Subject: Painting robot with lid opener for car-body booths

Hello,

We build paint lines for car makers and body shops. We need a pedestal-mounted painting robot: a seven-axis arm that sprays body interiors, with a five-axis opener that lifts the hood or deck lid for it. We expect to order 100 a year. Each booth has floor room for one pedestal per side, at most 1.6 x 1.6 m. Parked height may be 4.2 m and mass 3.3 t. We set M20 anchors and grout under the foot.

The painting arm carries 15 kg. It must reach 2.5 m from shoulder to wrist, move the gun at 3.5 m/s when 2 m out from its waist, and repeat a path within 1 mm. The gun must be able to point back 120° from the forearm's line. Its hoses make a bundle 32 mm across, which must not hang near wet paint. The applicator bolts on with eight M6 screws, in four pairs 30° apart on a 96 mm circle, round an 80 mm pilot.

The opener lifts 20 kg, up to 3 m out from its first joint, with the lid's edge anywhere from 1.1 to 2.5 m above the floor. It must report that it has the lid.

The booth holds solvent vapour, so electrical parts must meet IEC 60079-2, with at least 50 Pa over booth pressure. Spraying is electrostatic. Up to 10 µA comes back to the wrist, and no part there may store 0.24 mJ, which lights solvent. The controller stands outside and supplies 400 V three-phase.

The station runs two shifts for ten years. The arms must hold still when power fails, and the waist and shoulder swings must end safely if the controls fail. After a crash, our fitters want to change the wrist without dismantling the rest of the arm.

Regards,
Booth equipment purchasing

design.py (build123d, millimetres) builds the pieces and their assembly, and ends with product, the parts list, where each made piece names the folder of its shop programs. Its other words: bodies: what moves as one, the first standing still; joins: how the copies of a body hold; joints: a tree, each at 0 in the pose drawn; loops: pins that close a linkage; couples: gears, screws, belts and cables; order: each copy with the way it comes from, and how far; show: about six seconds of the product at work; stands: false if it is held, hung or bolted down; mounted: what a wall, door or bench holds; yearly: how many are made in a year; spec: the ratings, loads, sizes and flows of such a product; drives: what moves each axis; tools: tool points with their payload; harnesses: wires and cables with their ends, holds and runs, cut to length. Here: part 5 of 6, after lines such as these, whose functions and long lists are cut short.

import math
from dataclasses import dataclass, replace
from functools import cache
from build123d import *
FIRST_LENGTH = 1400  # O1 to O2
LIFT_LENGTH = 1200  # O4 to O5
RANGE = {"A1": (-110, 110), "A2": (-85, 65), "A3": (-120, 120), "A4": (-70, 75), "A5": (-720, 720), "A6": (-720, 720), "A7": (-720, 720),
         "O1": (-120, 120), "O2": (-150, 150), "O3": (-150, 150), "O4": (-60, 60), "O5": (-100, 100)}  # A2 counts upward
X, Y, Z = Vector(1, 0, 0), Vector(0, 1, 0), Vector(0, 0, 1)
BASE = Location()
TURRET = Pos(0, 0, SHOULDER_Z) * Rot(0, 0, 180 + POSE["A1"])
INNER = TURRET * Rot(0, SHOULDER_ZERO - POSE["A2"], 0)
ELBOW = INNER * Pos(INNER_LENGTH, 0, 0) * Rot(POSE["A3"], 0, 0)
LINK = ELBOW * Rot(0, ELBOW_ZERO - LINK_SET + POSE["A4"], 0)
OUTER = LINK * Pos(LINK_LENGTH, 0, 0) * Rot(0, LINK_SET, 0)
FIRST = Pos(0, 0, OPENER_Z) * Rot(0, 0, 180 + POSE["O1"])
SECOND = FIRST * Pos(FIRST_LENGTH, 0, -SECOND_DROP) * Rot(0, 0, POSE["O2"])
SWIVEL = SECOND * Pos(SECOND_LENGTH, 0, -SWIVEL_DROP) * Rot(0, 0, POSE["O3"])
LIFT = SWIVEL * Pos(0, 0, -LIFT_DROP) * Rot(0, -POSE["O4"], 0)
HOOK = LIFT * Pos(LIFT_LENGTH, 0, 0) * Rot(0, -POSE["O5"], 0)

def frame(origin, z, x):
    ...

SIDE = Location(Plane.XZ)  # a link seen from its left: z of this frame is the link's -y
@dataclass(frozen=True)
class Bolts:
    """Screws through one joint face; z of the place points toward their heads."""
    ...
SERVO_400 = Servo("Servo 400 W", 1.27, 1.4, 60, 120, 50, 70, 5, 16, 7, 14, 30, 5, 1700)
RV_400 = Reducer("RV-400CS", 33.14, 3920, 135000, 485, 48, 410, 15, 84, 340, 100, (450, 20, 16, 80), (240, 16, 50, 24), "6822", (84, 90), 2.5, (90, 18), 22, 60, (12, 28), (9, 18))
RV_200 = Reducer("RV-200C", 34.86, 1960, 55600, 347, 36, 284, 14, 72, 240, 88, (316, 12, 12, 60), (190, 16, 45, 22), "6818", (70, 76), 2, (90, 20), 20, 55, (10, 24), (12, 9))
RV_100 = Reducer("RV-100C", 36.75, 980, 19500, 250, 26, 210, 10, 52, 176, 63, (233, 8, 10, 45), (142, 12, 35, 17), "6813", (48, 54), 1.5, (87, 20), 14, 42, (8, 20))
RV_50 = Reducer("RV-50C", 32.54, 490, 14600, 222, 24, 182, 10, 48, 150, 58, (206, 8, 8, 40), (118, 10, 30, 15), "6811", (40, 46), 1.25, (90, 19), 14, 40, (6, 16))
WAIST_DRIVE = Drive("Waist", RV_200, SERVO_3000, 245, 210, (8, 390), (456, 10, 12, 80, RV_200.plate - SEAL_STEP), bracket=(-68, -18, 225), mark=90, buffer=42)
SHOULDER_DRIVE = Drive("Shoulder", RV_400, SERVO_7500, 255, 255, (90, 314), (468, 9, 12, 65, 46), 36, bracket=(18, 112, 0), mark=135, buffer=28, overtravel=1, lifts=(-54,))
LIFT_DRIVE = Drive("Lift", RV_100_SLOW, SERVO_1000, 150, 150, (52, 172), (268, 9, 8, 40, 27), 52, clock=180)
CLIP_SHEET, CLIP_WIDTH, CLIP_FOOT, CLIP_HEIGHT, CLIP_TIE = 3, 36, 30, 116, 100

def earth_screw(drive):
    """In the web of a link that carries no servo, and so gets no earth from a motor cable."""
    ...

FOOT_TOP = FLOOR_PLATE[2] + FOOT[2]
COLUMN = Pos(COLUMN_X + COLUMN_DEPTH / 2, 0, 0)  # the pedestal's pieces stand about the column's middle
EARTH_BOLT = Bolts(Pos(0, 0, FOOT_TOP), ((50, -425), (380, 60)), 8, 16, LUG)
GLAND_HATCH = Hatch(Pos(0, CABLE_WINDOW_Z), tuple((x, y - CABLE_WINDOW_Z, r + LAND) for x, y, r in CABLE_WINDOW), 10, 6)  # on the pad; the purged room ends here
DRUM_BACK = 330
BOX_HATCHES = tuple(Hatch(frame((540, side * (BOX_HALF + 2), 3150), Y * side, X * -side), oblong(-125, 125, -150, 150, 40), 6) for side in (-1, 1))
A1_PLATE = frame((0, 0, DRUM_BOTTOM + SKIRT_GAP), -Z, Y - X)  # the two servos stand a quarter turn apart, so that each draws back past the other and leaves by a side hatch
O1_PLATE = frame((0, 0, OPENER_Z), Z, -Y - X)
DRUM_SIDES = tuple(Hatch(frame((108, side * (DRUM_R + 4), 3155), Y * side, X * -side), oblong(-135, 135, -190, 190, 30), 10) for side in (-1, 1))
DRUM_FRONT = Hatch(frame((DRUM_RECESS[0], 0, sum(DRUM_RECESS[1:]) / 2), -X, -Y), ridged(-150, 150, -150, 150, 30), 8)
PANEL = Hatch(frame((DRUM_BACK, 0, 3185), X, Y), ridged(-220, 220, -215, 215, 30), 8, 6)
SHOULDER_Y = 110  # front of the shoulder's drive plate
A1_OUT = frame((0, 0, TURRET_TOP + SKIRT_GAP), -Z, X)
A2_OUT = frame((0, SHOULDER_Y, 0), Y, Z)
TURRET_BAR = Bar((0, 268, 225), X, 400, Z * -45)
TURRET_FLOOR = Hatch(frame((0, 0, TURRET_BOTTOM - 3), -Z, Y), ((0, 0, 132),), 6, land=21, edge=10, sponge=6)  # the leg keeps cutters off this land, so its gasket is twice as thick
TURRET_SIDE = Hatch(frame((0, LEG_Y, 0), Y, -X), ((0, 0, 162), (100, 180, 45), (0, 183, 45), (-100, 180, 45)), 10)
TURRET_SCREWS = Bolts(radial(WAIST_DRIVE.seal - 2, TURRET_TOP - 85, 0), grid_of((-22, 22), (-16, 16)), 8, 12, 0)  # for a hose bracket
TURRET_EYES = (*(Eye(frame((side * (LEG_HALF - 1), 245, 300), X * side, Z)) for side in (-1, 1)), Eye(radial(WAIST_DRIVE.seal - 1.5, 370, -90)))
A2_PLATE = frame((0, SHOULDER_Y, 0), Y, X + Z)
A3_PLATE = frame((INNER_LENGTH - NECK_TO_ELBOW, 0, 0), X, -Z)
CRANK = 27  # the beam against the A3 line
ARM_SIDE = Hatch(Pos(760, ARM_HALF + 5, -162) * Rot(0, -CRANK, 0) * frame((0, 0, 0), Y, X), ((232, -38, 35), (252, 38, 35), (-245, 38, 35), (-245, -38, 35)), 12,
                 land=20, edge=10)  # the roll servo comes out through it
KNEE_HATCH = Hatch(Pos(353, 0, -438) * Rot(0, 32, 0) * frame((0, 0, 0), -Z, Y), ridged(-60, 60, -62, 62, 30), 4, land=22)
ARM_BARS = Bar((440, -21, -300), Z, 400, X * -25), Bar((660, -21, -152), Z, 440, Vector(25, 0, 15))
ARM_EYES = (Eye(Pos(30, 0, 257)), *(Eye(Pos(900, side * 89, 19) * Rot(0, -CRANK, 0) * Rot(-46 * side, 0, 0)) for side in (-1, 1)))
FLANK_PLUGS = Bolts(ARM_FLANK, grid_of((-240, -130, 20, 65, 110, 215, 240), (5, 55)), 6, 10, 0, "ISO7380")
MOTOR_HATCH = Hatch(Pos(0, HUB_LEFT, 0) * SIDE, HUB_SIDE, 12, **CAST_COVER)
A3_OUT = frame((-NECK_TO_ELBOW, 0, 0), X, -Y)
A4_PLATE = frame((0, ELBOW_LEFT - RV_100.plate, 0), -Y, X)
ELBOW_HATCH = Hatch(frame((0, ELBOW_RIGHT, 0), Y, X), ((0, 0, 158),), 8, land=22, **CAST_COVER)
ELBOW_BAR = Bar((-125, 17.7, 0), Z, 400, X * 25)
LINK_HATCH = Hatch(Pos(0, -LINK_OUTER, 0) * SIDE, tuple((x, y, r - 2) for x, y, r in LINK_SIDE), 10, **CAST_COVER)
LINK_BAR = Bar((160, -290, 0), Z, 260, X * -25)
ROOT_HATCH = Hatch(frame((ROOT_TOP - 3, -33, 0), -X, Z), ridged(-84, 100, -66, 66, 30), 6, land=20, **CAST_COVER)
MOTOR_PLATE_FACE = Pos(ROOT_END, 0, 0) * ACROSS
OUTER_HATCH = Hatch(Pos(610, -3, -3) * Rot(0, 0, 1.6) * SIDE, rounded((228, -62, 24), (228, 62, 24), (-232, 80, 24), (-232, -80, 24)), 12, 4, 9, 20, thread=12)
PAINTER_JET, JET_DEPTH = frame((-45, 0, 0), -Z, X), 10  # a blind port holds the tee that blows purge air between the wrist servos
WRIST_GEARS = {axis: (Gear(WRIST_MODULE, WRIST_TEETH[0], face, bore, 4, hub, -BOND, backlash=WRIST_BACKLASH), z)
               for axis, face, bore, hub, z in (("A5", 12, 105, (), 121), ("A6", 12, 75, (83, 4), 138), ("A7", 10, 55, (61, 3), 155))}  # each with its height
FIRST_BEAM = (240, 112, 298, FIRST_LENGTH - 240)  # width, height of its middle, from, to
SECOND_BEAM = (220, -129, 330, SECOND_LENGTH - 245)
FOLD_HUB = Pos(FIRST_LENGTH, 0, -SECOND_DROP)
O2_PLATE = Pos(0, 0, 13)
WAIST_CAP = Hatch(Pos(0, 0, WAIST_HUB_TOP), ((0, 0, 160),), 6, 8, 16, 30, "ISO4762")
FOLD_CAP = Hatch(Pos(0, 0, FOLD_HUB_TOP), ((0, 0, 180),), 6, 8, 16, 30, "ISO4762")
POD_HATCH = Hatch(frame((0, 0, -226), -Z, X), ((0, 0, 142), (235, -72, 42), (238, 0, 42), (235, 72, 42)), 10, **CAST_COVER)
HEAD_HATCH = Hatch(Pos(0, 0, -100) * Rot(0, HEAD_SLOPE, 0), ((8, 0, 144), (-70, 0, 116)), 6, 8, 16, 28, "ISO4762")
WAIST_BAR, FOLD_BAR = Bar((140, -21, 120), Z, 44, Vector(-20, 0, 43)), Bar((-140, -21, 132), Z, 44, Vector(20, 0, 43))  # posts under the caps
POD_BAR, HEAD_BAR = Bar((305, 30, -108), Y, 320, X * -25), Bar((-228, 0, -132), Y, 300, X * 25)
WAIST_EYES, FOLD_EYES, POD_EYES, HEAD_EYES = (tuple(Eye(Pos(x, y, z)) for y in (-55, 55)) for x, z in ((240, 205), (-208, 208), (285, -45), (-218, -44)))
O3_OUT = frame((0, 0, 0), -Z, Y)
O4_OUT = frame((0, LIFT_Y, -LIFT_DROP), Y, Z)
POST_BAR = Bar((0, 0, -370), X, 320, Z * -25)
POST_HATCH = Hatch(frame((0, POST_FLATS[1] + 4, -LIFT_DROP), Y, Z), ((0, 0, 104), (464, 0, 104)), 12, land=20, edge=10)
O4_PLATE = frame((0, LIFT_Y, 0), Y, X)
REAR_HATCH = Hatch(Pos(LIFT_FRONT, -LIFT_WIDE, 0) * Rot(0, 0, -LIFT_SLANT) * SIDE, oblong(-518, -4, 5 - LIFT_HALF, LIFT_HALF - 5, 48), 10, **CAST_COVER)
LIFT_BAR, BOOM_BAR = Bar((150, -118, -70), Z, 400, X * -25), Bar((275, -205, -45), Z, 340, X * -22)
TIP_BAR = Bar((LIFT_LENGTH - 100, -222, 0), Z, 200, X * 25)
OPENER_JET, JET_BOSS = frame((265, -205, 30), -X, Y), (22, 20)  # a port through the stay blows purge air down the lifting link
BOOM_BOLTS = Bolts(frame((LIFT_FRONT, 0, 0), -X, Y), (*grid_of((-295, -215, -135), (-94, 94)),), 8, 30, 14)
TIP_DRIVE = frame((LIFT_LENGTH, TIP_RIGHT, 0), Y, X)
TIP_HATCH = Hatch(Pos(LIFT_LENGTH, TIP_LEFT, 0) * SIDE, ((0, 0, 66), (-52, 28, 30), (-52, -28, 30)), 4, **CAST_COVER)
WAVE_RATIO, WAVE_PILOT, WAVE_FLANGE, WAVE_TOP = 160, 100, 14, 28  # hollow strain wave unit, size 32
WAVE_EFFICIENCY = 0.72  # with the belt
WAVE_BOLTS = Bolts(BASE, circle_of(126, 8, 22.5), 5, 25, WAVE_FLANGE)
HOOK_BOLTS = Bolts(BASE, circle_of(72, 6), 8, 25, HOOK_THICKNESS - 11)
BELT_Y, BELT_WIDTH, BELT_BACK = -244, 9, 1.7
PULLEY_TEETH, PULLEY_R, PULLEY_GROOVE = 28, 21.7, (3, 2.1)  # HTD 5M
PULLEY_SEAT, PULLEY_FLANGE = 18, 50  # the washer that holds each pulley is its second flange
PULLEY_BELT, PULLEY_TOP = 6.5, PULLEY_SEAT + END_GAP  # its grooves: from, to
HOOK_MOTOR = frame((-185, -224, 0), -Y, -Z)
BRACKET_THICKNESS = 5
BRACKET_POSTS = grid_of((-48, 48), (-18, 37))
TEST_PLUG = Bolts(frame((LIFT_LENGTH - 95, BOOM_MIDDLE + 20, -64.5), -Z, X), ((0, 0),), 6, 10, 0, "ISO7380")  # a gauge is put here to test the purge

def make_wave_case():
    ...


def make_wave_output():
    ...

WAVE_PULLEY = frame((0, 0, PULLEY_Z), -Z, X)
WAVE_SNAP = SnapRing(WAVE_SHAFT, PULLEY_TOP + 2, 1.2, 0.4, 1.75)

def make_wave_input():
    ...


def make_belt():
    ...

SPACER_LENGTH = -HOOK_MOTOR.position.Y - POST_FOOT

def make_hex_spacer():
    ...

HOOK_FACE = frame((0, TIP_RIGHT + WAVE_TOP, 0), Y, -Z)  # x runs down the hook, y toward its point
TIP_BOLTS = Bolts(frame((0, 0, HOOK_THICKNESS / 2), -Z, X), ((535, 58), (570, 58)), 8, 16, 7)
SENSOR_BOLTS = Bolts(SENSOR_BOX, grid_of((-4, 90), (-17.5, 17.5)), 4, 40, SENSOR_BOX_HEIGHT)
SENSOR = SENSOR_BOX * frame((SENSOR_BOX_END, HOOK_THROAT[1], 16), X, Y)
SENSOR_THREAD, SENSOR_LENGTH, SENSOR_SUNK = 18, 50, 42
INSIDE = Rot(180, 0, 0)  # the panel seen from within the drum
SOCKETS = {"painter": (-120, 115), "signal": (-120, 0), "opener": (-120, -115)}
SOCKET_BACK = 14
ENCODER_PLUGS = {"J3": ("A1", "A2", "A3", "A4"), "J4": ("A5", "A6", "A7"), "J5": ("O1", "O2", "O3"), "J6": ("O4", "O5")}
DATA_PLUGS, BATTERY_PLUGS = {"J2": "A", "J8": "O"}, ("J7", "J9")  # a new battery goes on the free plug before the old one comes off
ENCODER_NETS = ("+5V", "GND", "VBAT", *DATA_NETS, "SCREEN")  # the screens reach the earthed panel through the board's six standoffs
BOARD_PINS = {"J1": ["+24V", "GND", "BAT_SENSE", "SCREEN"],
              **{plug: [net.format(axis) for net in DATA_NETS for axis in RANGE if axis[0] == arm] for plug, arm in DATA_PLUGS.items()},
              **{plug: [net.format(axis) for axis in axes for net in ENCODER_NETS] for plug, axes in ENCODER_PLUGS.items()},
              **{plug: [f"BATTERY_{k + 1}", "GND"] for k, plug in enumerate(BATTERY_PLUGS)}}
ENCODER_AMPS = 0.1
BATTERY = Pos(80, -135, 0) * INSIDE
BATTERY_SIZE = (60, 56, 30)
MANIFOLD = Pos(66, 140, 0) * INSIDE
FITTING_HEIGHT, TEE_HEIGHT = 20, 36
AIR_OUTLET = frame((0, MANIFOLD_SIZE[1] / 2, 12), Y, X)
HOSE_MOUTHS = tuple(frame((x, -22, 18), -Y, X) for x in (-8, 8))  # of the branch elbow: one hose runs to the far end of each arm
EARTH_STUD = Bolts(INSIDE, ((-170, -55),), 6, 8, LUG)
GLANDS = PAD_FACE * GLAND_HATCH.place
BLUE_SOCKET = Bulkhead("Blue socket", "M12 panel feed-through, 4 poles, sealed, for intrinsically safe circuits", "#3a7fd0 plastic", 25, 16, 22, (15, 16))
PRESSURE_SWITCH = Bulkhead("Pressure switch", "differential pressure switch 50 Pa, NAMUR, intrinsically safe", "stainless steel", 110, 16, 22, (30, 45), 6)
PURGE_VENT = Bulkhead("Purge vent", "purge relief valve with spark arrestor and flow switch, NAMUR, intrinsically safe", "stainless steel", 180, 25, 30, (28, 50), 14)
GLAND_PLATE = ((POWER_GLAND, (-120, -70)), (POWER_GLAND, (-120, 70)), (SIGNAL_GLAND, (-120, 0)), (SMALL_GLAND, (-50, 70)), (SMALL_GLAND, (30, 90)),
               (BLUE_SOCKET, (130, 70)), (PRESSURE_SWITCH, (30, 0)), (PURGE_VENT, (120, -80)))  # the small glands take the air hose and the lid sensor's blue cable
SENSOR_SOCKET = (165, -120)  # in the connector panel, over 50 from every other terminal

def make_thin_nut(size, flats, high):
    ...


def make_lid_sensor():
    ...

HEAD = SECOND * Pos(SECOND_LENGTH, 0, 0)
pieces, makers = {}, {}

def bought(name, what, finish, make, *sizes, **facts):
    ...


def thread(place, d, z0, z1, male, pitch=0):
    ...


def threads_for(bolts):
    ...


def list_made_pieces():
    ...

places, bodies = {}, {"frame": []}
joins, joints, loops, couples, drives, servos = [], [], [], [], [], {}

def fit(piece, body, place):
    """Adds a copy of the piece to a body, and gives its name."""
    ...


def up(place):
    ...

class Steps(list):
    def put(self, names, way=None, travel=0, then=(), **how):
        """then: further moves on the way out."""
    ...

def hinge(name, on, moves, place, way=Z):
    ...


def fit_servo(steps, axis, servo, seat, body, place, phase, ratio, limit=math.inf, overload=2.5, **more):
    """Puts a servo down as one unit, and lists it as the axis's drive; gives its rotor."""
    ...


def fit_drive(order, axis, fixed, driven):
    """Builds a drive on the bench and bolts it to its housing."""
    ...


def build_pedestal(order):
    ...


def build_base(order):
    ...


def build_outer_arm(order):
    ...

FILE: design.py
def build_painter(order):
    order.put(fit("Turret", "turret", TURRET), -Z, 150)
    order.screw("turret", TURRET * A1_OUT, RV_200.carrier_bolts)
    order.screw("turret", TURRET, TURRET_SCREWS)
    order.plug("turret", TURRET, TURRET_EYES)
    order.cover("Turret floor lid", TURRET_FLOOR, "turret", TURRET, 20)
    hinge("A2", "turret", "inner arm", INNER * Pos(0, SHOULDER_Y), -Y)
    hinge("A3", "inner arm", "elbow", INNER * A3_PLATE)
    hinge("A4", "elbow", "outer arm", ELBOW * A4_PLATE, -Z)
    steps = order.group("inner arm")
    steps.put(fit("Inner arm", "inner arm", INNER))
    steps.screw("inner arm", INNER, FLANK_PLUGS)
    fit_drive(steps, "A2", "inner arm", "turret")
    fit_drive(steps, "A3", "inner arm", "elbow")
    order.put("@inner arm", up(INNER * SIDE), 500)
    order.screw("turret", TURRET * A2_OUT, RV_400.carrier_bolts, travel=200)
    order.screw("turret", TURRET * A2_OUT, earth_screw(SHOULDER_DRIVE), travel=200, kind="Earth screw")
    order.plug("inner arm", INNER, ARM_EYES)
    order.plug("inner arm", INNER * A2_PLATE, SHOULDER_DRIVE.eyes)
    order.put(fit("Elbow housing", "elbow", ELBOW), up(ELBOW * A3_OUT), 100)
    neck, hatch = ELBOW * A3_OUT, up(ELBOW * ELBOW_HATCH.place)
    for point in RV_100.carrier_bolts.points:  # each comes in through the hatch, and down beside the tie bar
        aside = neck.position - hatch * 30 - (neck * Pos(*point)).position
        order.screw("elbow", neck, replace(RV_100.carrier_bolts, points=[point]), travel=36, then=[aside, up(neck) * 160, hatch * 200])
    fit_drive(order, "A4", "elbow", "outer arm")
    order.put(fit("Offset link", "outer arm", LINK), up(LINK * SIDE), 100)
    order.screw("outer arm", LINK * A4_PLATE, RV_100.carrier_bolts)
    build_outer_arm(order)


def build_lifting_link(order):
    hinge("O4", "vertical link", "lifting link", LIFT * O4_PLATE, -Z)
    hinge("O5", "lifting link", "hook", LIFT * TIP_DRIVE, -Z)
    body, left, steps = "lifting link", up(LIFT * SIDE), order.group("lifting link")
    steps.put(fit("Lifting link", body, LIFT))
    steps.screw(body, LIFT, TEST_PLUG)
    steps.put(fit("Air fitting", body, LIFT * OPENER_JET), up(LIFT * OPENER_JET), 50)
    steps.put(fit("Lift housing", body, LIFT), up(LIFT * BOOM_BOLTS.place), 30)
    for side in (-1, 1):
        row = [point for point in BOOM_BOLTS.points if point[1] * side > 0]
        steps.screw(body, LIFT, replace(BOOM_BOLTS, points=row), travel=45, then=[up(LIFT) * side * 90, left * 300])
    fit_drive(steps, "O4", body, "vertical link")

    tip, motor = LIFT * TIP_DRIVE, LIFT * HOOK_MOTOR
    unit, what = steps.group("hook reducer"), f"strain wave reducer unit, size 32, ratio {WAVE_RATIO}, with hollow input shaft and crossed roller bearing"
    _, output, generator = unit.put([
        fit(bought("Wave unit case", what, "stainless steel", make_wave_case, grams=2100), body, tip),
        fit(bought("Wave unit output", what, "steel", make_wave_output, grams=1500, threads=threads_for(HOOK_BOLTS.on(Pos(0, 0, WAVE_TOP + 2)))), "hook", HOOK * HOOK_FACE * Pos(0, 0, -WAVE_TOP)),
        fit(bought("Wave unit input", what, "steel", make_wave_input, grams=600), "O5 input", tip)])
    unit.press(fit("Guard tube", "hook", tip), output, -left, 180, "glue")
    driven = unit.put(fit("Hook pulley", "O5 input", tip * WAVE_PULLEY), left, 35)
    steps.put("@hook reducer", -left, 280)
    steps.screw(body, tip, WAVE_BOLTS)

    ends = [thread(BASE, 6, 0, -9, True), thread(BASE, 6, SPACER_LENGTH, SPACER_LENGTH - 14, False)]
    spacer = bought("Hex spacer", f"hexagon spacer M6 x {SPACER_LENGTH:g}, male and female", "zinc steel", make_hex_spacer, threads=ends)
    steps.put([fit(spacer, body, motor * Pos(*point, -SPACER_LENGTH)) for point in BRACKET_POSTS], left, 260)
    unit = steps.group("hook servo")
    fit_servo(unit, "O5", SERVO_400, PULLEY_SEAT, body, motor, 0, WAVE_RATIO, SERVO_400.torque * WAVE_RATIO * WAVE_EFFICIENCY)
    unit.put(fit("Motor bracket", body, motor), left, 40)
    unit.screw(body, motor, replace(SERVO_400.bolts, length=12))
    driving = unit.put(fit("Pulley", "O5 rotor", motor * Pos(0, 0, SERVO_400.shaft_length - PULLEY_SEAT)), left, 30)
    steps.put("@hook servo", left, 260)
    steps.screw(body, motor, Bolts(BASE, BRACKET_POSTS, 6, 16, BRACKET_THICKNESS))
    what = f"toothed belt HTD 5M, {BELT_WIDTH} wide, joined endless at {2 * (LIFT_LENGTH - HOOK_MOTOR.position.X) + 5 * PULLEY_TEETH:g}"
    belt = steps.put(fit(bought("Hook belt", what, "black rubber", make_belt, material="rubber"), body, LIFT * Pos(0, BELT_Y, 0) * SIDE), in_place="threaded")
    steps.put(fit("Hook pulley flange", "O5 input", tip * WAVE_PULLEY * Pos(0, 0, PULLEY_TOP)), left, 110)
    steps.snap(WAVE_SNAP, "O5 input", tip * WAVE_PULLEY, generator, 110)
    steps.draw_on("Pulley flange", SERVO_400.shaft, "O5 rotor", motor * Pos(0, 0, SERVO_400.shaft_length), 110)
    hinge("O5 input", body, "O5 input", tip * Pos(0, 0, -20), -Z)
    couples.append({"follows": "O5 input", "drive": "O5", "ratio": -WAVE_RATIO, "between": [generator, output], "unit": True})
    couples.append({"follows": "O5 rotor", "drive": "O5 input", "between": [driving, driven], "belt": belt})
    order.put("@lifting link", left, 200)
    order.screw("vertical link", SWIVEL * O4_OUT, RV_100.carrier_bolts)
    order.screw("vertical link", SWIVEL * O4_OUT, earth_screw(LIFT_DRIVE), kind="Earth screw")

    steps, place = order.group("hook"), HOOK * HOOK_FACE
    steps.put(fit("Hook", "hook", place))
    steps.put(fit("Hook tip", "hook", place), left, 30)
    steps.screw("hook", place, TIP_BOLTS)
    order.put("@hook", -left, 300)
    order.screw("hook", place * Pos(0, 0, 2), HOOK_BOLTS)
    steps = order.group("lid sensor")
    steps.put(fit("Sensor housing", "hook", place))
    sensor = bought("Lid sensor", "photoelectric sensor M18 with background suppression, set to 520, NAMUR, intrinsically safe, with M8 socket", "stainless steel", make_lid_sensor,
                    grams=60, threads=[thread(BASE, SENSOR_THREAD, 0, SENSOR_LENGTH, True, 1)])
    steps.put(fit(sensor, "hook", place * SENSOR * Pos(0, 0, -SENSOR_SUNK)), up(place * SENSOR), 60)
    nut = bought("Sensor lock nut", "thin hexagon nut M18x1", "stainless steel", make_thin_nut, SENSOR_THREAD, 24, 4, threads=[thread(BASE, SENSOR_THREAD, 0, 4, False, 1)])
    steps.put(fit(nut, "hook", place * SENSOR), up(place * SENSOR), 30)
    order.put("@lid sensor", -left, 60)
    order.screw("hook", place, SENSOR_BOLTS)

def build_opener(order):
    hinge("O2", "first link", "second link", SECOND)
    hinge("O3", "second link", "vertical link", SWIVEL)
    for body, link, near, tube, sizes, far, end in (("first link", FIRST, "Waist hub", "First beam", FIRST_BEAM, "Fold hub", FIRST * FOLD_HUB),
                                                     ("second link", SECOND, "Fold housing", "Second beam", SECOND_BEAM, "Swivel head", HEAD)):
        steps, way = order.group(body), Plane(link).x_dir  # butt welds through the whole wall: TIG root, MIG fill, dressed flush; each root is inspected through its hub
        hub = steps.put(fit(near, body, link))
        tube = steps.press(fit(tube, body, link * Pos(sizes[2], 0, sizes[1])), hub, way, 30, "weld")
        steps.press(fit(far, body, end), tube, way, 30, "weld")
    fit_drive(steps, "O2", "second link", "first link")
    fit_drive(steps, "O3", "second link", "vertical link")
    order.put("@first link", Z, 120)
    order.screw("first link", FIRST, RV_200.carrier_bolts)
    order.screw("first link", FIRST, earth_screw(WAIST_DRIVE), kind="Earth screw")
    order.put("@second link", -Z, 100)
    order.screw("first link", FIRST * FOLD_HUB * O2_PLATE, RV_200.carrier_bolts)
    for body, link, eyes in (("first link", FIRST, WAIST_EYES), ("first link", FIRST * FOLD_HUB, FOLD_EYES), ("second link", SECOND, POD_EYES), ("second link", HEAD, HEAD_EYES)):
        order.plug(body, link, eyes)
    order.put(fit("Vertical link", "vertical link", SWIVEL), -Z, 100)
    order.screw("vertical link", SWIVEL * O3_OUT, RV_50.carrier_bolts, travel=200, then=[up(SWIVEL * POST_HATCH.place) * 200])
    build_lifting_link(order)


def close_covers(order):
    for name, hatches, body, place, *way_in in (
            ("Drum side lid", DRUM_SIDES, "frame", BASE, 150), ("Drum front lid", [DRUM_FRONT], "frame", BASE, 100), ("Box lid", BOX_HATCHES, "frame", BASE, 120),
            ("Turret side lid", [TURRET_SIDE], "turret", TURRET, 60),
            ("Motor cover", [MOTOR_HATCH], "inner arm", INNER, 240), ("Inner arm lid", [ARM_SIDE], "inner arm", INNER, 60), ("Knee lid", [KNEE_HATCH], "inner arm", INNER, 60),
            ("Elbow cap", [ELBOW_HATCH], "elbow", ELBOW, 120), ("Link cover", [LINK_HATCH], "outer arm", LINK, 60), ("Root lid", [ROOT_HATCH], "outer arm", OUTER, 110),
            ("Outer arm lid", [OUTER_HATCH], "outer arm", OUTER, 130),
            ("Waist cap", [WAIST_CAP], "first link", FIRST, 60), ("Fold cap", [FOLD_CAP], "first link", FIRST * FOLD_HUB, 60), ("Pod", [POD_HATCH], "second link", SECOND, 170, X * 600),
            ("Swivel dome", [HEAD_HATCH], "second link", HEAD, 150), ("Vertical link lid", [POST_HATCH], "vertical link", SWIVEL, 60),
            ("Rear cover", [REAR_HATCH], "lifting link", LIFT, 160), ("Tip cover", [TIP_HATCH], "lifting link", LIFT, 60)):
        for hatch in hatches:
            order.cover(name, hatch, body, place, *way_in)


order = Steps()
list_made_pieces()
for build in (build_pedestal, build_base, build_painter, build_opener):
    build(order)
LAST_SCREW = order[-1]["put"][-1]  # the arms' harnesses are pulled in after it, before the covers close
close_covers(order)


def copies(name):
    make, sizes = makers[name]
    piece = make(*sizes)
    return [place * piece for place in places[name]]


# ---------------------------------------------------------------- wiring
# The controller, its amplifiers, safety board, purge unit with its air valve, and the barriers stand in a cabinet outside the booth. Their cables enter
# the purged room through the gland plate, and are plugged within it, at the panel's three sockets.
#   400 V three-phase, one amplifier an axis (1.4 to 14 A) and 24 V brake outputs (0.5 A each): painter and opener socket -> one power cable to each servo
#   24 V, 0.5 A: signal socket -> encoder board J1
#   5 V, 1.2 A from the board's converter and 6 V from the battery on J7 or J9: J3 to J6 -> one encoder cable to each servo; data pairs -> J2, J8 -> signal socket
#   8 V from the barriers, on blue cables and sockets of their own: pressure switch, flow switch and lid sensor
# The purge unit switches 400 V and 24 V on only when the flow switch has shown five changes of air, and off when the pressure switch drops.
# Stop buttons and booth doors cut the amplifiers and drop the brakes.
# A power cable's braid is clamped in the panel socket's frame and in the metal shell of each round plug; an encoder cable's also has a pin at every plug.
# Through each joint the cables lie loose and greased, and are tied with the axis in the middle of its range; cables and hose are made for 360 degrees a metre.
# In the drum each arm's bundle is tied on the other arm's drive plate, so that it twists over the drum's whole height.
POWER_CORES = (("U", "black"), ("V", "brown"), ("PE", "green-yellow"), ("BRAKE+", "white"), ("BRAKE-", "blue"), ("W", "grey"))  # six-pole M17 and M23: the third contact is the earth
BLUE_CORES = (("+", "brown"), ("-", "blue"))
SENSOR_PINS = (1, 3)  # three-pole M8, IEC 61076-2-104
ENCODER_COLOURS = ("red", "black", "pink", "green", "yellow", "grey")


def spots(link, *points):
    return [(link * Pos(*point)).position for point in points]


class Harness(dict):
    def __init__(self, name, after):
        super().__init__(name=name, after=after, ends={}, holds={}, runs=[], wires=[], cables=[])

    def end(self, name, on, by, mouth, **more):
        self["ends"][name] = {"by": by, "at": mouth.position, "out": up(mouth), "row": Plane(mouth).x_dir, **({"on": on} if on else {}), **more}

    def board(self, *plugs):
        self["ends"].update({plug: {"board": "Encoder board-1", "ref": plug} for plug in plugs})

    def socket(self, name):
        mouth = PANEL.place * Pos(*SOCKETS[name], -SOCKET_BACK) * INSIDE
        self.end("socket", "Connector panel-1", "heavy-duty 46", mouth, drawn=f"Panel socket-{list(SOCKETS).index(name) + 1}", amps=16, mm2=4, keyed="coding pins")

    def hold(self, name, link, at, along, on=None):
        middle, ahead = spots(link, at, Vector(at) + Vector(along).normalized())
        self["holds"][name] = {"at": middle, "along": ahead - middle, **({"tie": on} if on else {})}

    def tie(self, name, on, link, bar, beside, along):
        self.hold(name, link, Vector(bar.middle) + bar.horn + beside, along, on)

    def run(self, start, end, length, *points, **cover):
        self["runs"].append({"via": [start, length, *points, end], **cover})

    def earth(self, name, on, place, hold, length, pin):
        """Bonds a link by its earth screw."""
        self.end(name, on, "ring M6", place * frame((0, 0, 0), X, Z))
        self.run(hold, name, length)
        self["wires"].append(["PE", f"socket.{pin}", f"{name}.1", "2.5 mm2 green-yellow flex"])

    def purge(self, mouth, feed, end):
        """The hose that blows into the arm's far end, so that the air sweeps every housing on its way back to the vent."""
        self.end("air", "Branch elbow-1", "fitting", PANEL.place * MANIFOLD * AIR_OUTLET * HOSE_MOUTHS[mouth])
        self.run("air", "fork", feed)
        self.hose("air", end)

    def hose(self, start, end):
        self["cables"].append({"kind": "PU robot hose 8x6", "d": 8, "from": start, "to": end})

    def blue_cable(self, net, start, end, first=0):
        cores = [[f"{net}{pole}", str(first + k + 1), str(k + 1), colour, 0.01] for k, (pole, colour) in enumerate(BLUE_CORES)]
        self["cables"].append({"kind": "2x0.25 screened robot cable, blue", "from": start, "to": end, "cores": cores})

    def inline(self, other, plugs, side):
        """This harness's halves of the plug pairs at which two sub-assemblies part."""
        for name, (body, by, mouth) in plugs.items():
            self.end(name, None, by, mouth * side, body=body, mates=f"{other}.{name}", after=LAST_SCREW)

    def plug(self, axis, kind, hold, *run):
        """A servo's power or encoder plug, and its last run (length, points)."""
        servo, place, stator, brake = servos[axis]
        on, by, socket = (stator, "M23 6" if servo.square > 100 else "M17 6", servo.sockets[0]) if kind == "power" else (brake, "M12 8", servo.sockets[1])
        self.end(f"{axis} {kind}", on, by, place * socket, keyed="labelled, and by length")
        self.run(hold, f"{axis} {kind}", *run)

    def servo(self, axis, hold, power, encoder):
        self.plug(axis, "power", hold, *power)
        self.plug(axis, "encoder", hold, *encoder)

    def cable(self, kind, axis, cores, *plugs, **size):
        """Each plug comes with the axes that it carries."""
        pins = [[net, *(str(len(cores) * axes.index(axis) + k + 1) for _, axes in plugs), colour, amps] for k, (net, colour, amps) in enumerate(cores)]
        self["cables"].append({"kind": kind, **size, "from": plugs[0][0], "to": plugs[1][0], "cores": pins})

    def power(self, axis, start=None, end=None):
        """The motor and brake cable: from the panel and to the servo, unless a plug pair is given."""
        amps = servos[axis][0].amps
        section = 2.5 if amps > 10 else 1.5 if amps > 5 else 0.75 if amps > 3 else 0.5
        cores = [(net if net == "PE" else f"{axis} {net}", colour, load) for (net, colour), load in zip(POWER_CORES, (amps, amps, 0, 0.5, 0.5, amps))]
        socket = "socket", [other for other in RANGE if other[0] == axis[0]]
        self.cable(f"6x{section} screened robot cable 600 V", axis, cores, start or socket, end or (f"{axis} power", [axis]))

    def encoder(self, axis, start=None, end=None):
        cores = [(net.format(axis), ENCODER_COLOURS[k], ENCODER_AMPS if k < 2 else 0.01) for k, net in enumerate(ENCODER_NETS)]
        board = next(plug for plug in ENCODER_PLUGS.items() if axis in plug[1])
        self.cable("3x2x0.25 screened robot cable, twisted pairs and drain wire", axis, cores, start or board, end or (f"{axis} encoder", [axis]), d=6)


ROLL_PAIR = {"roll power": ("inner arm", "M17 6", INNER * Pos(630, 66, -195) * Rot(0, -CRANK, 0) * frame((0, 0, 0), -X, Y))}  # under the inner arm's lid
WRIST_PAIRS = {name: ("outer arm", by, LINK * frame((262, y, z), -X, Y)) for name, by, y, z in (
    *((f"{axis} {kind} pair", by, y, pitch * (k - 1)) for kind, by, y, pitch in (("power", "M17 6", -302, 23), ("encoder", "M12 8", -322, 17)) for k, axis in enumerate(WRIST_GEARS)),
    ("wrist air", "fitting", -320, 42))}  # under the link cover
ROLL_POWER = "roll power", ["A3"]
BOOM_PAIRS = {name: ("lifting link", by, LIFT * frame((207, y, 0), -Z, Y)) for name, by, y in (("sensor plug", "M12 4", -296), ("boom air", "fitting", -276))}  # under the rear cover


def painter_harness():
    harness = Harness("Painter", LAST_SCREW)
    harness.socket("painter")
    harness.board("J3", "J4")
    harness.hold("fork", BASE, (175, 30, 3365), (-1, 0, 2))
    harness.hold("waist", O1_PLATE * WAIST_DRIVE.bracket_place, (-18, 0, CLIP_TIE + 10), Z, "Cable bracket-2")
    harness.tie("leg", "Turret-1", TURRET, TURRET_BAR, Y * 24, -Z)
    harness.hold("shoulder", INNER * A2_PLATE * SHOULDER_DRIVE.bracket_place, (-16, 0, CLIP_TIE + 6), -Y, "Cable bracket-3")
    harness.tie("knee", "Inner arm-1", INNER, ARM_BARS[0], Y * 22, X)
    harness.tie("beam", "Inner arm-1", INNER, ARM_BARS[1], Y * 22, (5, 0, 3))
    harness.tie("elbow", "Elbow housing-1", ELBOW, ELBOW_BAR, Y * -20, X)
    harness.tie("link", "Offset link-1", LINK, LINK_BAR, Y * -18, X)
    harness.run("socket", "fork", 245, cover="ties")
    harness.run("J3", "fork", 210)
    harness.run("J4", "fork", 230)
    harness.run("fork", "waist", 220, (150, 34, 3412), (100, 40, 3432), (52, 43, 3408), cover="ties")
    harness.run("waist", "leg", 1110, (24, 28, 3180), (0, 0, 2990), *spots(TURRET, (0, 0, 620), (0, 0, 470), (0, 30, 392), (0, 110, 362), (0, 200, 358), (0, 262, 325)))
    harness.run("leg", "shoulder", 595, *spots(TURRET, (0, 308, 100), (0, 280, 25), (0, 200, 0), (0, 55, 0)), *spots(INNER, (22, -25, -22)))
    harness.run("shoulder", "knee", 440, *spots(INNER, (180, -12, -180), (300, 0, -275)), cover="ties")
    harness.run("knee", "beam", 335, cover="ties")
    harness.run("beam", "elbow", 700, *spots(INNER, (870, 0, -15), (960, 0, 0), (1070, 0, 0), (1190, 0, 0)))
    harness.run("elbow", "link", 505, *spots(ELBOW, (-25, -15, 0), (2, -65, 0), (0, -130, 0)), *spots(LINK, (0, -220, 0), (22, -285, 0), (75, -312, 0)))
    harness.inline("Wrist", WRIST_PAIRS, BASE)
    for name, length in zip(WRIST_PAIRS, (80, 76, 80, 90, 89, 90, 145)):
        harness.run("link", name, length)
    harness.plug("A1", "power", "socket", 455)
    harness.plug("A1", "encoder", "J3", 330)
    harness.servo("A2", "shoulder", [540, *spots(INNER, (100, -90, -190), (-10, -112, -195), (-15, -117, -80))], [405, *spots(INNER, (95, -115, -160), (30, -165, -150), (35, -180, -85))])
    harness.inline("Roll", ROLL_PAIR, BASE)
    harness.run("knee", "roll power", 220)
    harness.plug("A3", "encoder", "beam", 325, *spots(INNER, (800, 55, -85), (880, 64, 0)))
    harness.servo("A4", "elbow", [150], [165])
    for axis in ENCODER_PLUGS["J3"]:
        harness.power(axis, end=ROLL_POWER if axis == "A3" else None)
        harness.encoder(axis)
    for axis in WRIST_GEARS:
        harness.power(axis, end=(f"{axis} power pair", [axis]))
        harness.encoder(axis, end=(f"{axis} encoder pair", [axis]))
    harness.purge(0, 170, "wrist air")
    harness.earth("turret earth", "Turret-1", TURRET * A2_OUT * earth_screw(SHOULDER_DRIVE).place, "leg", 205, 45)
    harness.end("earth", "Connector panel-1", "ring M6", PANEL.place * EARTH_STUD.place * frame((*EARTH_STUD.points[0], 0), X, Z))
    harness.run("socket", "earth", 90)
    harness["wires"].append(["PE", "socket.46", "earth.1", "2.5 mm2 green-yellow"])
    return harness


def roll_harness():
    """It goes in with the roll servo, whose power socket no hand reaches in the arm."""
    harness = Harness("Roll", "@A3 servo")
    harness.inline("Painter", ROLL_PAIR, INSIDE)
    harness.plug("A3", "power", "roll power", 445, *spots(INNER, (815, 45, -100), (880, 64, 8), (925, 64, 32)))
    harness.power("A3", ROLL_POWER)
    return harness


def wrist_harness():
    """It goes on with the outer arm."""
    harness = Harness("Wrist", "@A7 servo")
    harness.inline("Painter", WRIST_PAIRS, INSIDE)
    harness.hold("root", OUTER, (0, -190, 0), Y)
    for name, length in zip(WRIST_PAIRS, (155, 150, 155, 170, 165, 166, 190)):
        harness.run(name, "root", length)
    for axis, power, encoder in (("A5", 160, 180), ("A6", 180, 195), ("A7", 160, 180)):
        harness.servo(axis, "root", [power], [encoder])
        harness.power(axis, (f"{axis} power pair", [axis]))
        harness.encoder(axis, (f"{axis} encoder pair", [axis]))
    harness.end("air outlet", "Outlet tee-1", "fitting", OUTER * MOTOR_PLATE_FACE * PAINTER_JET * Pos(0, 0, TEE_HEIGHT))
    harness.run("root", "air outlet", 195)
    harness.hose("wrist air", "air outlet")
    return harness


def opener_harness():
    harness = Harness("Opener", LAST_SCREW)
    harness.socket("opener")
    harness.board("J5", "J6")
    harness.hold("fork", BASE, (165, -40, 3021), (-3, 0, -2))
    harness.hold("waist", A1_PLATE * WAIST_DRIVE.bracket_place, (-14, 0, CLIP_TIE + 10), Z, "Cable bracket-1")
    harness.tie("hub", "Waist hub-1", FIRST, WAIST_BAR, Y * 21, -WAIST_BAR.horn)
    harness.tie("fold", "Fold hub-1", FIRST * FOLD_HUB, FOLD_BAR, Y * 21, FOLD_BAR.horn)
    harness.tie("pod", "Fold housing-1", SECOND, POD_BAR, Z * -21, X)
    harness.tie("head", "Swivel head-1", HEAD, HEAD_BAR, Z * 19, X)
    harness.tie("post", "Vertical link-1", SWIVEL, POST_BAR, Y * 17, -Z)
    harness.tie("lift", "Lift housing-1", LIFT, LIFT_BAR, Y * -17, X)
    harness.run("socket", "fork", 195, cover="ties")
    harness.run("J5", "fork", 225)
    harness.run("J6", "fork", 250)
    harness.run("fork", "waist", 175)
    harness.run("waist", "hub", 860, (24, -28, 3213), (0, 0, 3403), *spots(FIRST, (0, 0, -50), (-5, 0, 125), (12, 0, 188), (55, 0, 210), (98, 0, 196)))
    harness.run("hub", "fold", 1225, *spots(FIRST, (185, 0, 112), (400, 0, 80), (1000, 0, 80), (FIRST_LENGTH - 190, 0, 122)), cover="ties")
    harness.run("fold", "pod", 1185, *spots(FIRST * FOLD_HUB, (-104, 0, 228), (-62, 0, 252), (-18, 0, 232), (0, 0, 185), (0, 0, 95)),
                *spots(SECOND, (0, 0, -50), (0, 0, -280), (22, 0, -330), (95, 0, -348), (172, 0, -318), (192, 0, -232), (215, 10, -160)))
    harness.run("pod", "head", 1000, cover="ties")
    harness.run("head", "post", 870, *spots(HEAD, (-135, 0, -72), (-70, 0, -25), (0, 0, -80), (0, 0, -215), (0, 0, -325)))
    harness.run("post", "lift", 695, *spots(SWIVEL, (0, 82, -590), (0, 65, -665), (0, 10, -685)), *spots(LIFT, (0, -85, 0), (5, -155, -25), (55, -170, -66)))
    harness.plug("O1", "power", "socket", 430)
    harness.plug("O1", "encoder", "J5", 370)
    harness.servo("O2", "pod", [335, *spots(SECOND, (365, -15, -140), (305, -66, -144))], [330, *spots(SECOND, (350, -10, -165), (290, -64, -184))])
    harness.servo("O3", "head", [405, *spots(HEAD, (-120, 45, -70), (-10, 62, -45), (50, 58, -95))], [325, *spots(HEAD, (-120, 32, -66), (-25, 42, -48), (18, 48, -78))])
    harness.servo("O4", "lift", [200, *spots(LIFT, (195, -150, -8))], [200, *spots(LIFT, (180, -175, -8))])
    harness.servo("O5", "lift", [495, *spots(LIFT, (208, -135, 5), (130, -150, 82), (30, -159, 70))], [490, *spots(LIFT, (200, -120, 5), (130, -135, 76), (10, -128, 66))])
    for axis in ENCODER_PLUGS["J5"] + ENCODER_PLUGS["J6"]:
        harness.power(axis)
        harness.encoder(axis)
    harness.purge(1, 355, "boom air")
    harness.earth("hub earth", "Waist hub-1", FIRST * earth_screw(WAIST_DRIVE).place, "hub", 290, 45)
    harness.earth("post earth", "Vertical link-1", SWIVEL * O4_OUT * earth_screw(LIFT_DRIVE).place, "post", 295, 46)
    harness.end("blue socket", "Blue socket-2", "M12 4", PANEL.place * Pos(*SENSOR_SOCKET, -BLUE_SOCKET.body[1]) * INSIDE)
    harness.run("blue socket", "fork", 265)
    harness.inline("Boom", BOOM_PAIRS, BASE)
    for name in BOOM_PAIRS:
        harness.run("lift", name, 260, *spots(LIFT, (195, -165, -80), (205, -240, -85)))
    harness.blue_cable("LID", "blue socket", "sensor plug")
    return harness


def boom_harness():
    """It goes on with the lifting link."""
    harness = Harness("Boom", "Air fitting-2")
    harness.inline("Opener", BOOM_PAIRS, INSIDE)
    harness.end("sensor", "Lid sensor-1", "M8 3", HOOK * HOOK_FACE * SENSOR * Pos(0, 0, -SENSOR_SUNK) * INSIDE, after="Lid sensor-1", fitted_in_place=True)
    harness.tie("tip", "Lifting link-1", LIFT, TIP_BAR, Y * -8, X)
    harness.tie("boom", "Lifting link-1", LIFT, BOOM_BAR, Y * -10, X)
    harness.end("air outlet", "Air fitting-2", "fitting", LIFT * OPENER_JET * Pos(0, 0, FITTING_HEIGHT))
    harness.run("boom air", "air outlet", 210, *spots(LIFT, (205, -270, 60), (195, -240, 82), (195, -210, 55)))
    harness.hose("boom air", "air outlet")
    harness.run("sensor plug", "boom", 295, *spots(LIFT, (200, -260, 98), (180, -225, 65), (195, -220, -15)), cover="blue sleeve")
    harness.run("boom", "tip", 905, cover="blue sleeve")
    harness.run("tip", "sensor", 350, *spots(LIFT * TIP_DRIVE, (-42, 0, -122), (-34, 0, -148), (-18, 0, -156), (0, 0, -138), (0, 0, -50), (0, 0, 45)), cover="twisted")
    harness["wires"] += [[f"LID{pole}", f"sensor plug.{k + 1}", f"sensor.{SENSOR_PINS[k]}", f"AWG24 {colour} PTFE flex", 0.01] for k, (pole, colour) in enumerate(BLUE_CORES)]
    return harness


def signal_harness():
    harness = Harness("Signals", "Earth screw M6x8-1")
    harness.socket("signal")
    harness.board("J1", *DATA_PLUGS)
    for plug, length, reach in (("J1", 180, 270), ("J2", 200, 255), ("J8", 185, 262)):
        harness.run("socket", plug, length, *spots(PANEL.place, (-60, 0, reach - DRUM_BACK)), cover="twisted")
    pins = [(plug, k + 1, net) for plug in ("J1", *DATA_PLUGS) for k, net in enumerate(BOARD_PINS[plug])]
    for k, (plug, pin, net) in enumerate(pins):
        colour = {"+24V": "red", "GND": "black", "SCREEN": "grey"}.get(net, "yellow" if net.endswith("B") else "green" if net.endswith("A") else "white")
        harness["wires"].append([net, f"socket.{k + 1}", f"{plug}.{pin}", f"AWG24 {colour}", 0.5 if k < 2 else 0.01])
    return harness


def purge_harness():
    harness, points = Harness("Purge", "@glands"), dict(GLAND_PLATE)

    def top(unit):
        return GLANDS * Pos(*points[unit], GLAND_HATCH.thickness + unit.body[1])

    harness.end("socket", "Blue socket-1", "M12 4", top(BLUE_SOCKET))
    for k, (name, unit, length) in enumerate((("pressure", PRESSURE_SWITCH, 220), ("flow", PURGE_VENT, 240))):
        harness.end(name, f"{unit.name}-1", "lead", top(unit))
        harness.run("socket", name, length)
        harness.blue_cable(name.upper(), "socket", name, 2 * k)
    return harness


def battery_harness():
    harness = Harness("Battery", "Earth screw M6x8-1")
    harness.board("J7")
    harness.end("cells", "Battery box-1", "lead", PANEL.place * BATTERY * Pos(15, 0, BATTERY_SIZE[2]))
    harness.run("J7", "cells", 135, cover="twisted")
    harness["wires"] += [[net, f"J7.{k + 1}", f"cells.{k + 1}", f"AWG22 {colour}", 0.01] for k, (net, colour) in enumerate(zip(BOARD_PINS["J7"], ("red", "black")))]
    return harness


def earth_harness(k, way, length, *points):
    """One of the two earth cables that lie over the foot flange and the floor plate, and go on to the booth."""
    harness = Harness(f"Earth {k + 1}", "Earth screw M8x16-1")
    harness.end("lug", "Foot flange-1", "ring M8", COLUMN * frame((*EARTH_BOLT.points[k], FOOT_TOP), way, Z))
    harness.end("booth", "Floor plate-1", "open", COLUMN * Location(Plane(points[-1], z_dir=Vector(points[-2]) - Vector(points[-1]))))
    harness.run("lug", "booth", length, *spots(COLUMN, *points[:-1]), cover="sleeve")
    harness["wires"].append(["PE", "lug.1", "booth.1", "50 mm2 green-yellow flex"])
    return harness


harnesses = [painter_harness(), roll_harness(), wrist_harness(), opener_harness(), boom_harness(), signal_harness(), purge_harness(), battery_harness(),
             earth_harness(0, -Y, 310, (50, -555, 92), (50, -620, 52), (52, -695, 50), (53, -719, 40)),
             earth_harness(1, X, 560, (500, 60, 125), (630, 30, 100), (690, -90, 58), (712, -250, 48))]

if __name__ == "__main__":
    assembly = Compound(children=[
        *copies("Floor plate"),  # Floor plate
        *copies("Cap screw M20x35"),  # Cap screw M20x35
        *copies("Column shell"),  # Column shell
        *copies("Column rib"),  # Column rib
        *copies("Lifting tube"),  # Lifting tube
        *copies("Mounting pad"),  # Mounting pad
        *copies("Column back"),  # Column back
        *copies("Foot flange"),  # Foot flange
        *copies("Cap screw M20x80"),  # Cap screw M20x80
        *copies("Earth screw M8x16"),  # Earth screw M8x16
        *copies("Dowel 16x36"),  # Dowel 16x36
        *copies("Diamond pin 16x36"),  # Diamond pin 16x36
        *copies("Gland plate"),  # Gland plate
        *copies("Power gland"),  # Power gland
        *copies("Lock nut M40"),  # Lock nut M40
        *copies("Signal gland"),  # Signal gland
        *copies("Lock nut M25"),  # Lock nut M25
        *copies("Small gland"),  # Small gland
        *copies("Lock nut M16"),  # Lock nut M16
        *copies("Blue socket"),  # Blue socket
        *copies("Pressure switch"),  # Pressure switch
        *copies("Purge vent"),  # Purge vent
        *copies("Gland plate gasket"),  # Gland plate gasket
        *copies("Button screw M6x16"),  # Button screw M6x16
        *copies("Spacer box"),  # Spacer box
        *copies("Cap screw M20x55"),  # Cap screw M20x55
        *copies("Eye plug M12x12"),  # Eye plug M12x12
        *copies("Base drum"),  # Base drum
        *copies("Waist drive plate"),  # Waist drive plate
        *copies("Tube seal 76"),  # Tube seal 76
        *copies("Grease screw M8x10"),  # Grease screw M8x10
        *copies("Diamond pin 10x24"),  # Diamond pin 10x24
        *copies("Bearing 6818 inner"),  # Bearing 6818 inner
        *copies("Bearing 6818 outer"),  # Bearing 6818 outer
        *copies("Reducer RV-200C case"),  # Reducer RV-200C case
        *copies("Reducer RV-200C carrier"),  # Reducer RV-200C carrier
        *copies("Reducer RV-200C input"),  # Reducer RV-200C input
        *copies("Centre gear RV-200C"),  # Centre gear RV-200C
        *copies("Oil seal RV-200C"),  # Oil seal RV-200C
        *copies("Cable tube RV-200C"),  # Cable tube RV-200C
        *copies("O-ring 75x2"),  # O-ring 75x2
        *copies("Servo 3000 W stator"),  # Servo 3000 W stator
        *copies("Servo 3000 W rotor"),  # Servo 3000 W rotor
        *copies("Servo 3000 W brake"),  # Servo 3000 W brake
        *copies("Servo 3000 W encoder"),  # Servo 3000 W encoder
        *copies("Pinion RV-200C"),  # Pinion RV-200C
        *copies("End washer M6"),  # End washer M6
        *copies("Button screw M6x12"),  # Button screw M6x12
        *copies("Cap screw M8x25"),  # Cap screw M8x25
        *copies("Cable bracket"),  # Cable bracket
        *copies("Cap screw M6x12"),  # Cap screw M6x12
        *copies("Skirt seal 420"),  # Skirt seal 420
        *copies("Cap screw M12x80"),  # Cap screw M12x80
        *copies("Stop block RV-200C"),  # Stop block RV-200C
        *copies("Cap screw M12x70"),  # Cap screw M12x70
        *copies("Waist buffer"),  # Waist buffer
        *copies("Cap screw M4x25"),  # Cap screw M4x25
        *copies("Cap screw M12x60"),  # Cap screw M12x60
        *copies("Connector panel"),  # Connector panel
        *copies("Standoff"),  # Standoff
        *copies("Encoder board"),  # Encoder board
        *copies("Cap screw M3x6"),  # Cap screw M3x6
        *copies("Panel socket"),  # Panel socket
        *copies("Cap screw M4x10"),  # Cap screw M4x10
        *copies("Battery box"),  # Battery box
        *copies("Purge manifold"),  # Purge manifold
        *copies("Branch elbow"),  # Branch elbow
        *copies("Cap screw M6x16"),  # Cap screw M6x16
        *copies("Air fitting"),  # Air fitting
        *copies("Earth screw M6x8"),  # Earth screw M6x8
        *copies("Connector panel gasket"),  # Connector panel gasket
        *copies("Eye plug M16x16"),  # Eye plug M16x16
        *copies("Turret"),  # Turret
        *copies("Hardened washer M16"),  # Hardened washer M16
        *copies("Cap screw M16x45"),  # Cap screw M16x45
        *copies("Cap screw M8x12"),  # Cap screw M8x12
        *copies("Turret floor lid gasket"),  # Turret floor lid gasket
        *copies("Turret floor lid"),  # Turret floor lid
        *copies("Inner arm"),  # Inner arm
        *copies("Button screw M6x10"),  # Button screw M6x10
        *copies("Shoulder drive plate"),  # Shoulder drive plate
        *copies("Tube seal 90"),  # Tube seal 90
        *copies("Diamond pin 12x28"),  # Diamond pin 12x28
        *copies("Bearing 6822 inner"),  # Bearing 6822 inner
        *copies("Bearing 6822 outer"),  # Bearing 6822 outer
        *copies("Reducer RV-400CS case"),  # Reducer RV-400CS case
        *copies("Reducer RV-400CS carrier"),  # Reducer RV-400CS carrier
        *copies("Reducer RV-400CS input"),  # Reducer RV-400CS input
        *copies("Centre gear RV-400CS"),  # Centre gear RV-400CS
        *copies("Oil seal RV-400CS"),  # Oil seal RV-400CS
        *copies("Cable tube RV-400CS"),  # Cable tube RV-400CS
        *copies("O-ring 89x2"),  # O-ring 89x2
        *copies("Servo 7500 W stator"),  # Servo 7500 W stator
        *copies("Servo 7500 W rotor"),  # Servo 7500 W rotor
        *copies("Servo 7500 W brake"),  # Servo 7500 W brake
        *copies("Servo 7500 W encoder"),  # Servo 7500 W encoder
        *copies("Pinion RV-400CS"),  # Pinion RV-400CS
        *copies("End washer M8"),  # End washer M8
        *copies("Button screw M8x16"),  # Button screw M8x16
        *copies("Cap screw M12x30"),  # Cap screw M12x30
        *copies("Skirt seal 510"),  # Skirt seal 510
        *copies("Cap screw M12x65"),  # Cap screw M12x65

        *copies("Stop block RV-400CS"),  # Stop block RV-400CS
        *copies("Cap screw M16x90"),  # Cap screw M16x90
        *copies("Shoulder buffer"),  # Shoulder buffer
        *copies("Cap screw M16x80"),  # Cap screw M16x80
        *copies("Elbow drive plate"),  # Elbow drive plate
        *copies("Tube seal 54"),  # Tube seal 54
        *copies("Dowel 8x20"),  # Dowel 8x20
        *copies("Diamond pin 8x20"),  # Diamond pin 8x20
        *copies("Bearing 6813 inner"),  # Bearing 6813 inner
        *copies("Bearing 6813 outer"),  # Bearing 6813 outer
        *copies("Reducer RV-100C case"),  # Reducer RV-100C case
        *copies("Reducer RV-100C carrier"),  # Reducer RV-100C carrier
        *copies("Reducer RV-100C input"),  # Reducer RV-100C input
        *copies("Centre gear RV-100C"),  # Centre gear RV-100C
        *copies("Oil seal RV-100C"),  # Oil seal RV-100C
        *copies("Cable tube RV-100C"),  # Cable tube RV-100C
        *copies("O-ring 53x2"),  # O-ring 53x2
        *copies("Servo 2000 W stator"),  # Servo 2000 W stator
        *copies("Servo 2000 W rotor"),  # Servo 2000 W rotor
        *copies("Servo 2000 W brake"),  # Servo 2000 W brake
        *copies("Servo 2000 W encoder"),  # Servo 2000 W encoder
        *copies("Pinion RV-100C"),  # Pinion RV-100C
        *copies("End washer M5"),  # End washer M5
        *copies("Button screw M5x10"),  # Button screw M5x10
        *copies("Cap screw M8x20"),  # Cap screw M8x20
        *copies("Skirt seal 310"),  # Skirt seal 310
        *copies("Cap screw M10x45"),  # Cap screw M10x45
        *copies("Cap screw M16x50"),  # Cap screw M16x50
        *copies("Earth screw M6x10"),  # Earth screw M6x10
        *copies("Elbow housing"),  # Elbow housing
        *copies("Hardened washer M12"),  # Hardened washer M12
        *copies("Cap screw M12x35"),  # Cap screw M12x35
        *copies("Offset link"),  # Offset link
        *copies("Outer arm"),  # Outer arm
        *copies("Insert M8"),  # Insert M8
        *copies("Hose guide"),  # Hose guide
        *copies("Wrist housing"),  # Wrist housing
        *copies("Wrist seal 132"),  # Wrist seal 132
        *copies("Housing nut"),  # Housing nut
        *copies("Roll tube"),  # Roll tube
        *copies("Roll nut"),  # Roll nut
        *copies("Dowel 6x16"),  # Dowel 6x16
        *copies("Diamond pin 6x16"),  # Diamond pin 6x16
        *copies("Pinion ring"),  # Pinion ring
        *copies("Needle bush"),  # Needle bush
        *copies("Cap screw M6x20"),  # Cap screw M6x20
        *copies("Key"),  # Key
        *copies("Wrist gear A5"),  # Wrist gear A5
        *copies("Snap ring 105"),  # Snap ring 105
        *copies("Wrist pinion A5"),  # Wrist pinion A5
        *copies("Bearing 6815 inner"),  # Bearing 6815 inner
        *copies("Bearing 6815 outer"),  # Bearing 6815 outer
        *copies("Bevel shim 75"),  # Bevel shim 75
        *copies("Bend tube"),  # Bend tube
        *copies("Wrist gear A6"),  # Wrist gear A6
        *copies("Snap ring 75"),  # Snap ring 75
        *copies("Wrist pinion A6"),  # Wrist pinion A6
        *copies("Bearing 6711 inner"),  # Bearing 6711 inner
        *copies("Bearing 6711 outer"),  # Bearing 6711 outer
        *copies("Bevel shim 55"),  # Bevel shim 55
        *copies("Spin tube"),  # Spin tube
        *copies("Wrist gear A7"),  # Wrist gear A7
        *copies("Snap ring 55"),  # Snap ring 55
        *copies("Wrist pinion A7"),  # Wrist pinion A7
        *copies("Wrist plate"),  # Wrist plate
        *copies("Bearing 6904 inner"),  # Bearing 6904 inner
        *copies("Bearing 6904 outer"),  # Bearing 6904 outer
        *copies("Snap ring 20"),  # Snap ring 20
        *copies("Snap ring 37"),  # Snap ring 37
        *copies("Dowel 8x24"),  # Dowel 8x24
        *copies("Cap screw M4x20"),  # Cap screw M4x20
        *copies("Wrist liner"),  # Wrist liner
        *copies("O-ring 43x3"),  # O-ring 43x3
        *copies("Grease plug M10x10"),  # Grease plug M10x10
        *copies("Motor plate"),  # Motor plate
        *copies("Outlet tee"),  # Outlet tee
        *copies("Gearbox case"),  # Gearbox case
        *copies("Gearbox output"),  # Gearbox output
        *copies("Gearbox input"),  # Gearbox input
        *copies("Cap screw M5x20"),  # Cap screw M5x20
        *copies("Servo 400 W stator"),  # Servo 400 W stator
        *copies("Servo 400 W rotor"),  # Servo 400 W rotor
        *copies("Servo 400 W brake"),  # Servo 400 W brake
        *copies("Servo 400 W encoder"),  # Servo 400 W encoder
        *copies("Cap screw M5x16"),  # Cap screw M5x16
        *copies("Drive shaft"),  # Drive shaft
        *copies("Shaft plug"),  # Shaft plug
        *copies("Dowel 5x40"),  # Dowel 5x40
        *copies("Shaft coupling"),  # Shaft coupling
        *copies("Set screw M5x8"),  # Set screw M5x8
        *copies("Bleed resistor"),  # Bleed resistor
        *copies("Bleed pin"),  # Bleed pin
        *copies("Cap screw M8x35"),  # Cap screw M8x35
        *copies("Cap screw M8x110"),  # Cap screw M8x110
        *copies("Knuckle liner"),  # Knuckle liner
        *copies("Knuckle"),  # Knuckle
        *copies("Pull dowel 5x14"),  # Pull dowel 5x14
        *copies("Cap screw M5x10"),  # Cap screw M5x10
        *copies("Wrist ring"),  # Wrist ring
        *copies("Bearing 6817 inner"),  # Bearing 6817 inner
        *copies("Bearing 6817 outer"),  # Bearing 6817 outer
        *copies("Ring nut"),  # Ring nut
        *copies("Wrist seal 112"),  # Wrist seal 112
        *copies("Bevel shim 85"),  # Bevel shim 85
        *copies("Bend hub"),  # Bend hub
        *copies("Bend flange"),  # Bend flange
        *copies("Hub nut"),  # Hub nut
        *copies("Inner bevel"),  # Inner bevel
        *copies("Idler sleeve"),  # Idler sleeve
        *copies("Tool flange"),  # Tool flange
        *copies("Root housing"),  # Root housing
        *copies("Cap screw M10x35"),  # Cap screw M10x35
        *copies("Pilot ring"),  # Pilot ring
        *copies("Cap screw M10x50"),  # Cap screw M10x50
        *copies("Waist hub"),  # Waist hub
        *copies("First beam"),  # First beam
        *copies("Fold hub"),  # Fold hub
        *copies("Fold housing"),  # Fold housing
        *copies("Second beam"),  # Second beam
        *copies("Swivel head"),  # Swivel head
        *copies("Fold drive plate"),  # Fold drive plate
        *copies("Servo 1400 W stator"),  # Servo 1400 W stator
        *copies("Servo 1400 W rotor"),  # Servo 1400 W rotor
        *copies("Servo 1400 W brake"),  # Servo 1400 W brake
        *copies("Servo 1400 W encoder"),  # Servo 1400 W encoder
        *copies("Skirt seal 366"),  # Skirt seal 366
        *copies("Cap screw M10x55"),  # Cap screw M10x55
        *copies("Fold buffer"),  # Fold buffer
        *copies("Swivel drive plate"),  # Swivel drive plate
        *copies("Tube seal 46"),  # Tube seal 46
        *copies("Bearing 6811 inner"),  # Bearing 6811 inner
        *copies("Bearing 6811 outer"),  # Bearing 6811 outer
        *copies("Reducer RV-50C case"),  # Reducer RV-50C case
        *copies("Reducer RV-50C carrier"),  # Reducer RV-50C carrier
        *copies("Reducer RV-50C input"),  # Reducer RV-50C input
        *copies("Centre gear RV-50C"),  # Centre gear RV-50C
        *copies("Oil seal RV-50C"),  # Oil seal RV-50C
        *copies("Cable tube RV-50C"),  # Cable tube RV-50C
        *copies("O-ring 45x2"),  # O-ring 45x2
        *copies("Servo 1000 W stator"),  # Servo 1000 W stator
        *copies("Servo 1000 W rotor"),  # Servo 1000 W rotor
        *copies("Servo 1000 W brake"),  # Servo 1000 W brake
        *copies("Servo 1000 W encoder"),  # Servo 1000 W encoder
        *copies("Pinion RV-50C"),  # Pinion RV-50C
        *copies("End washer M4"),  # End washer M4
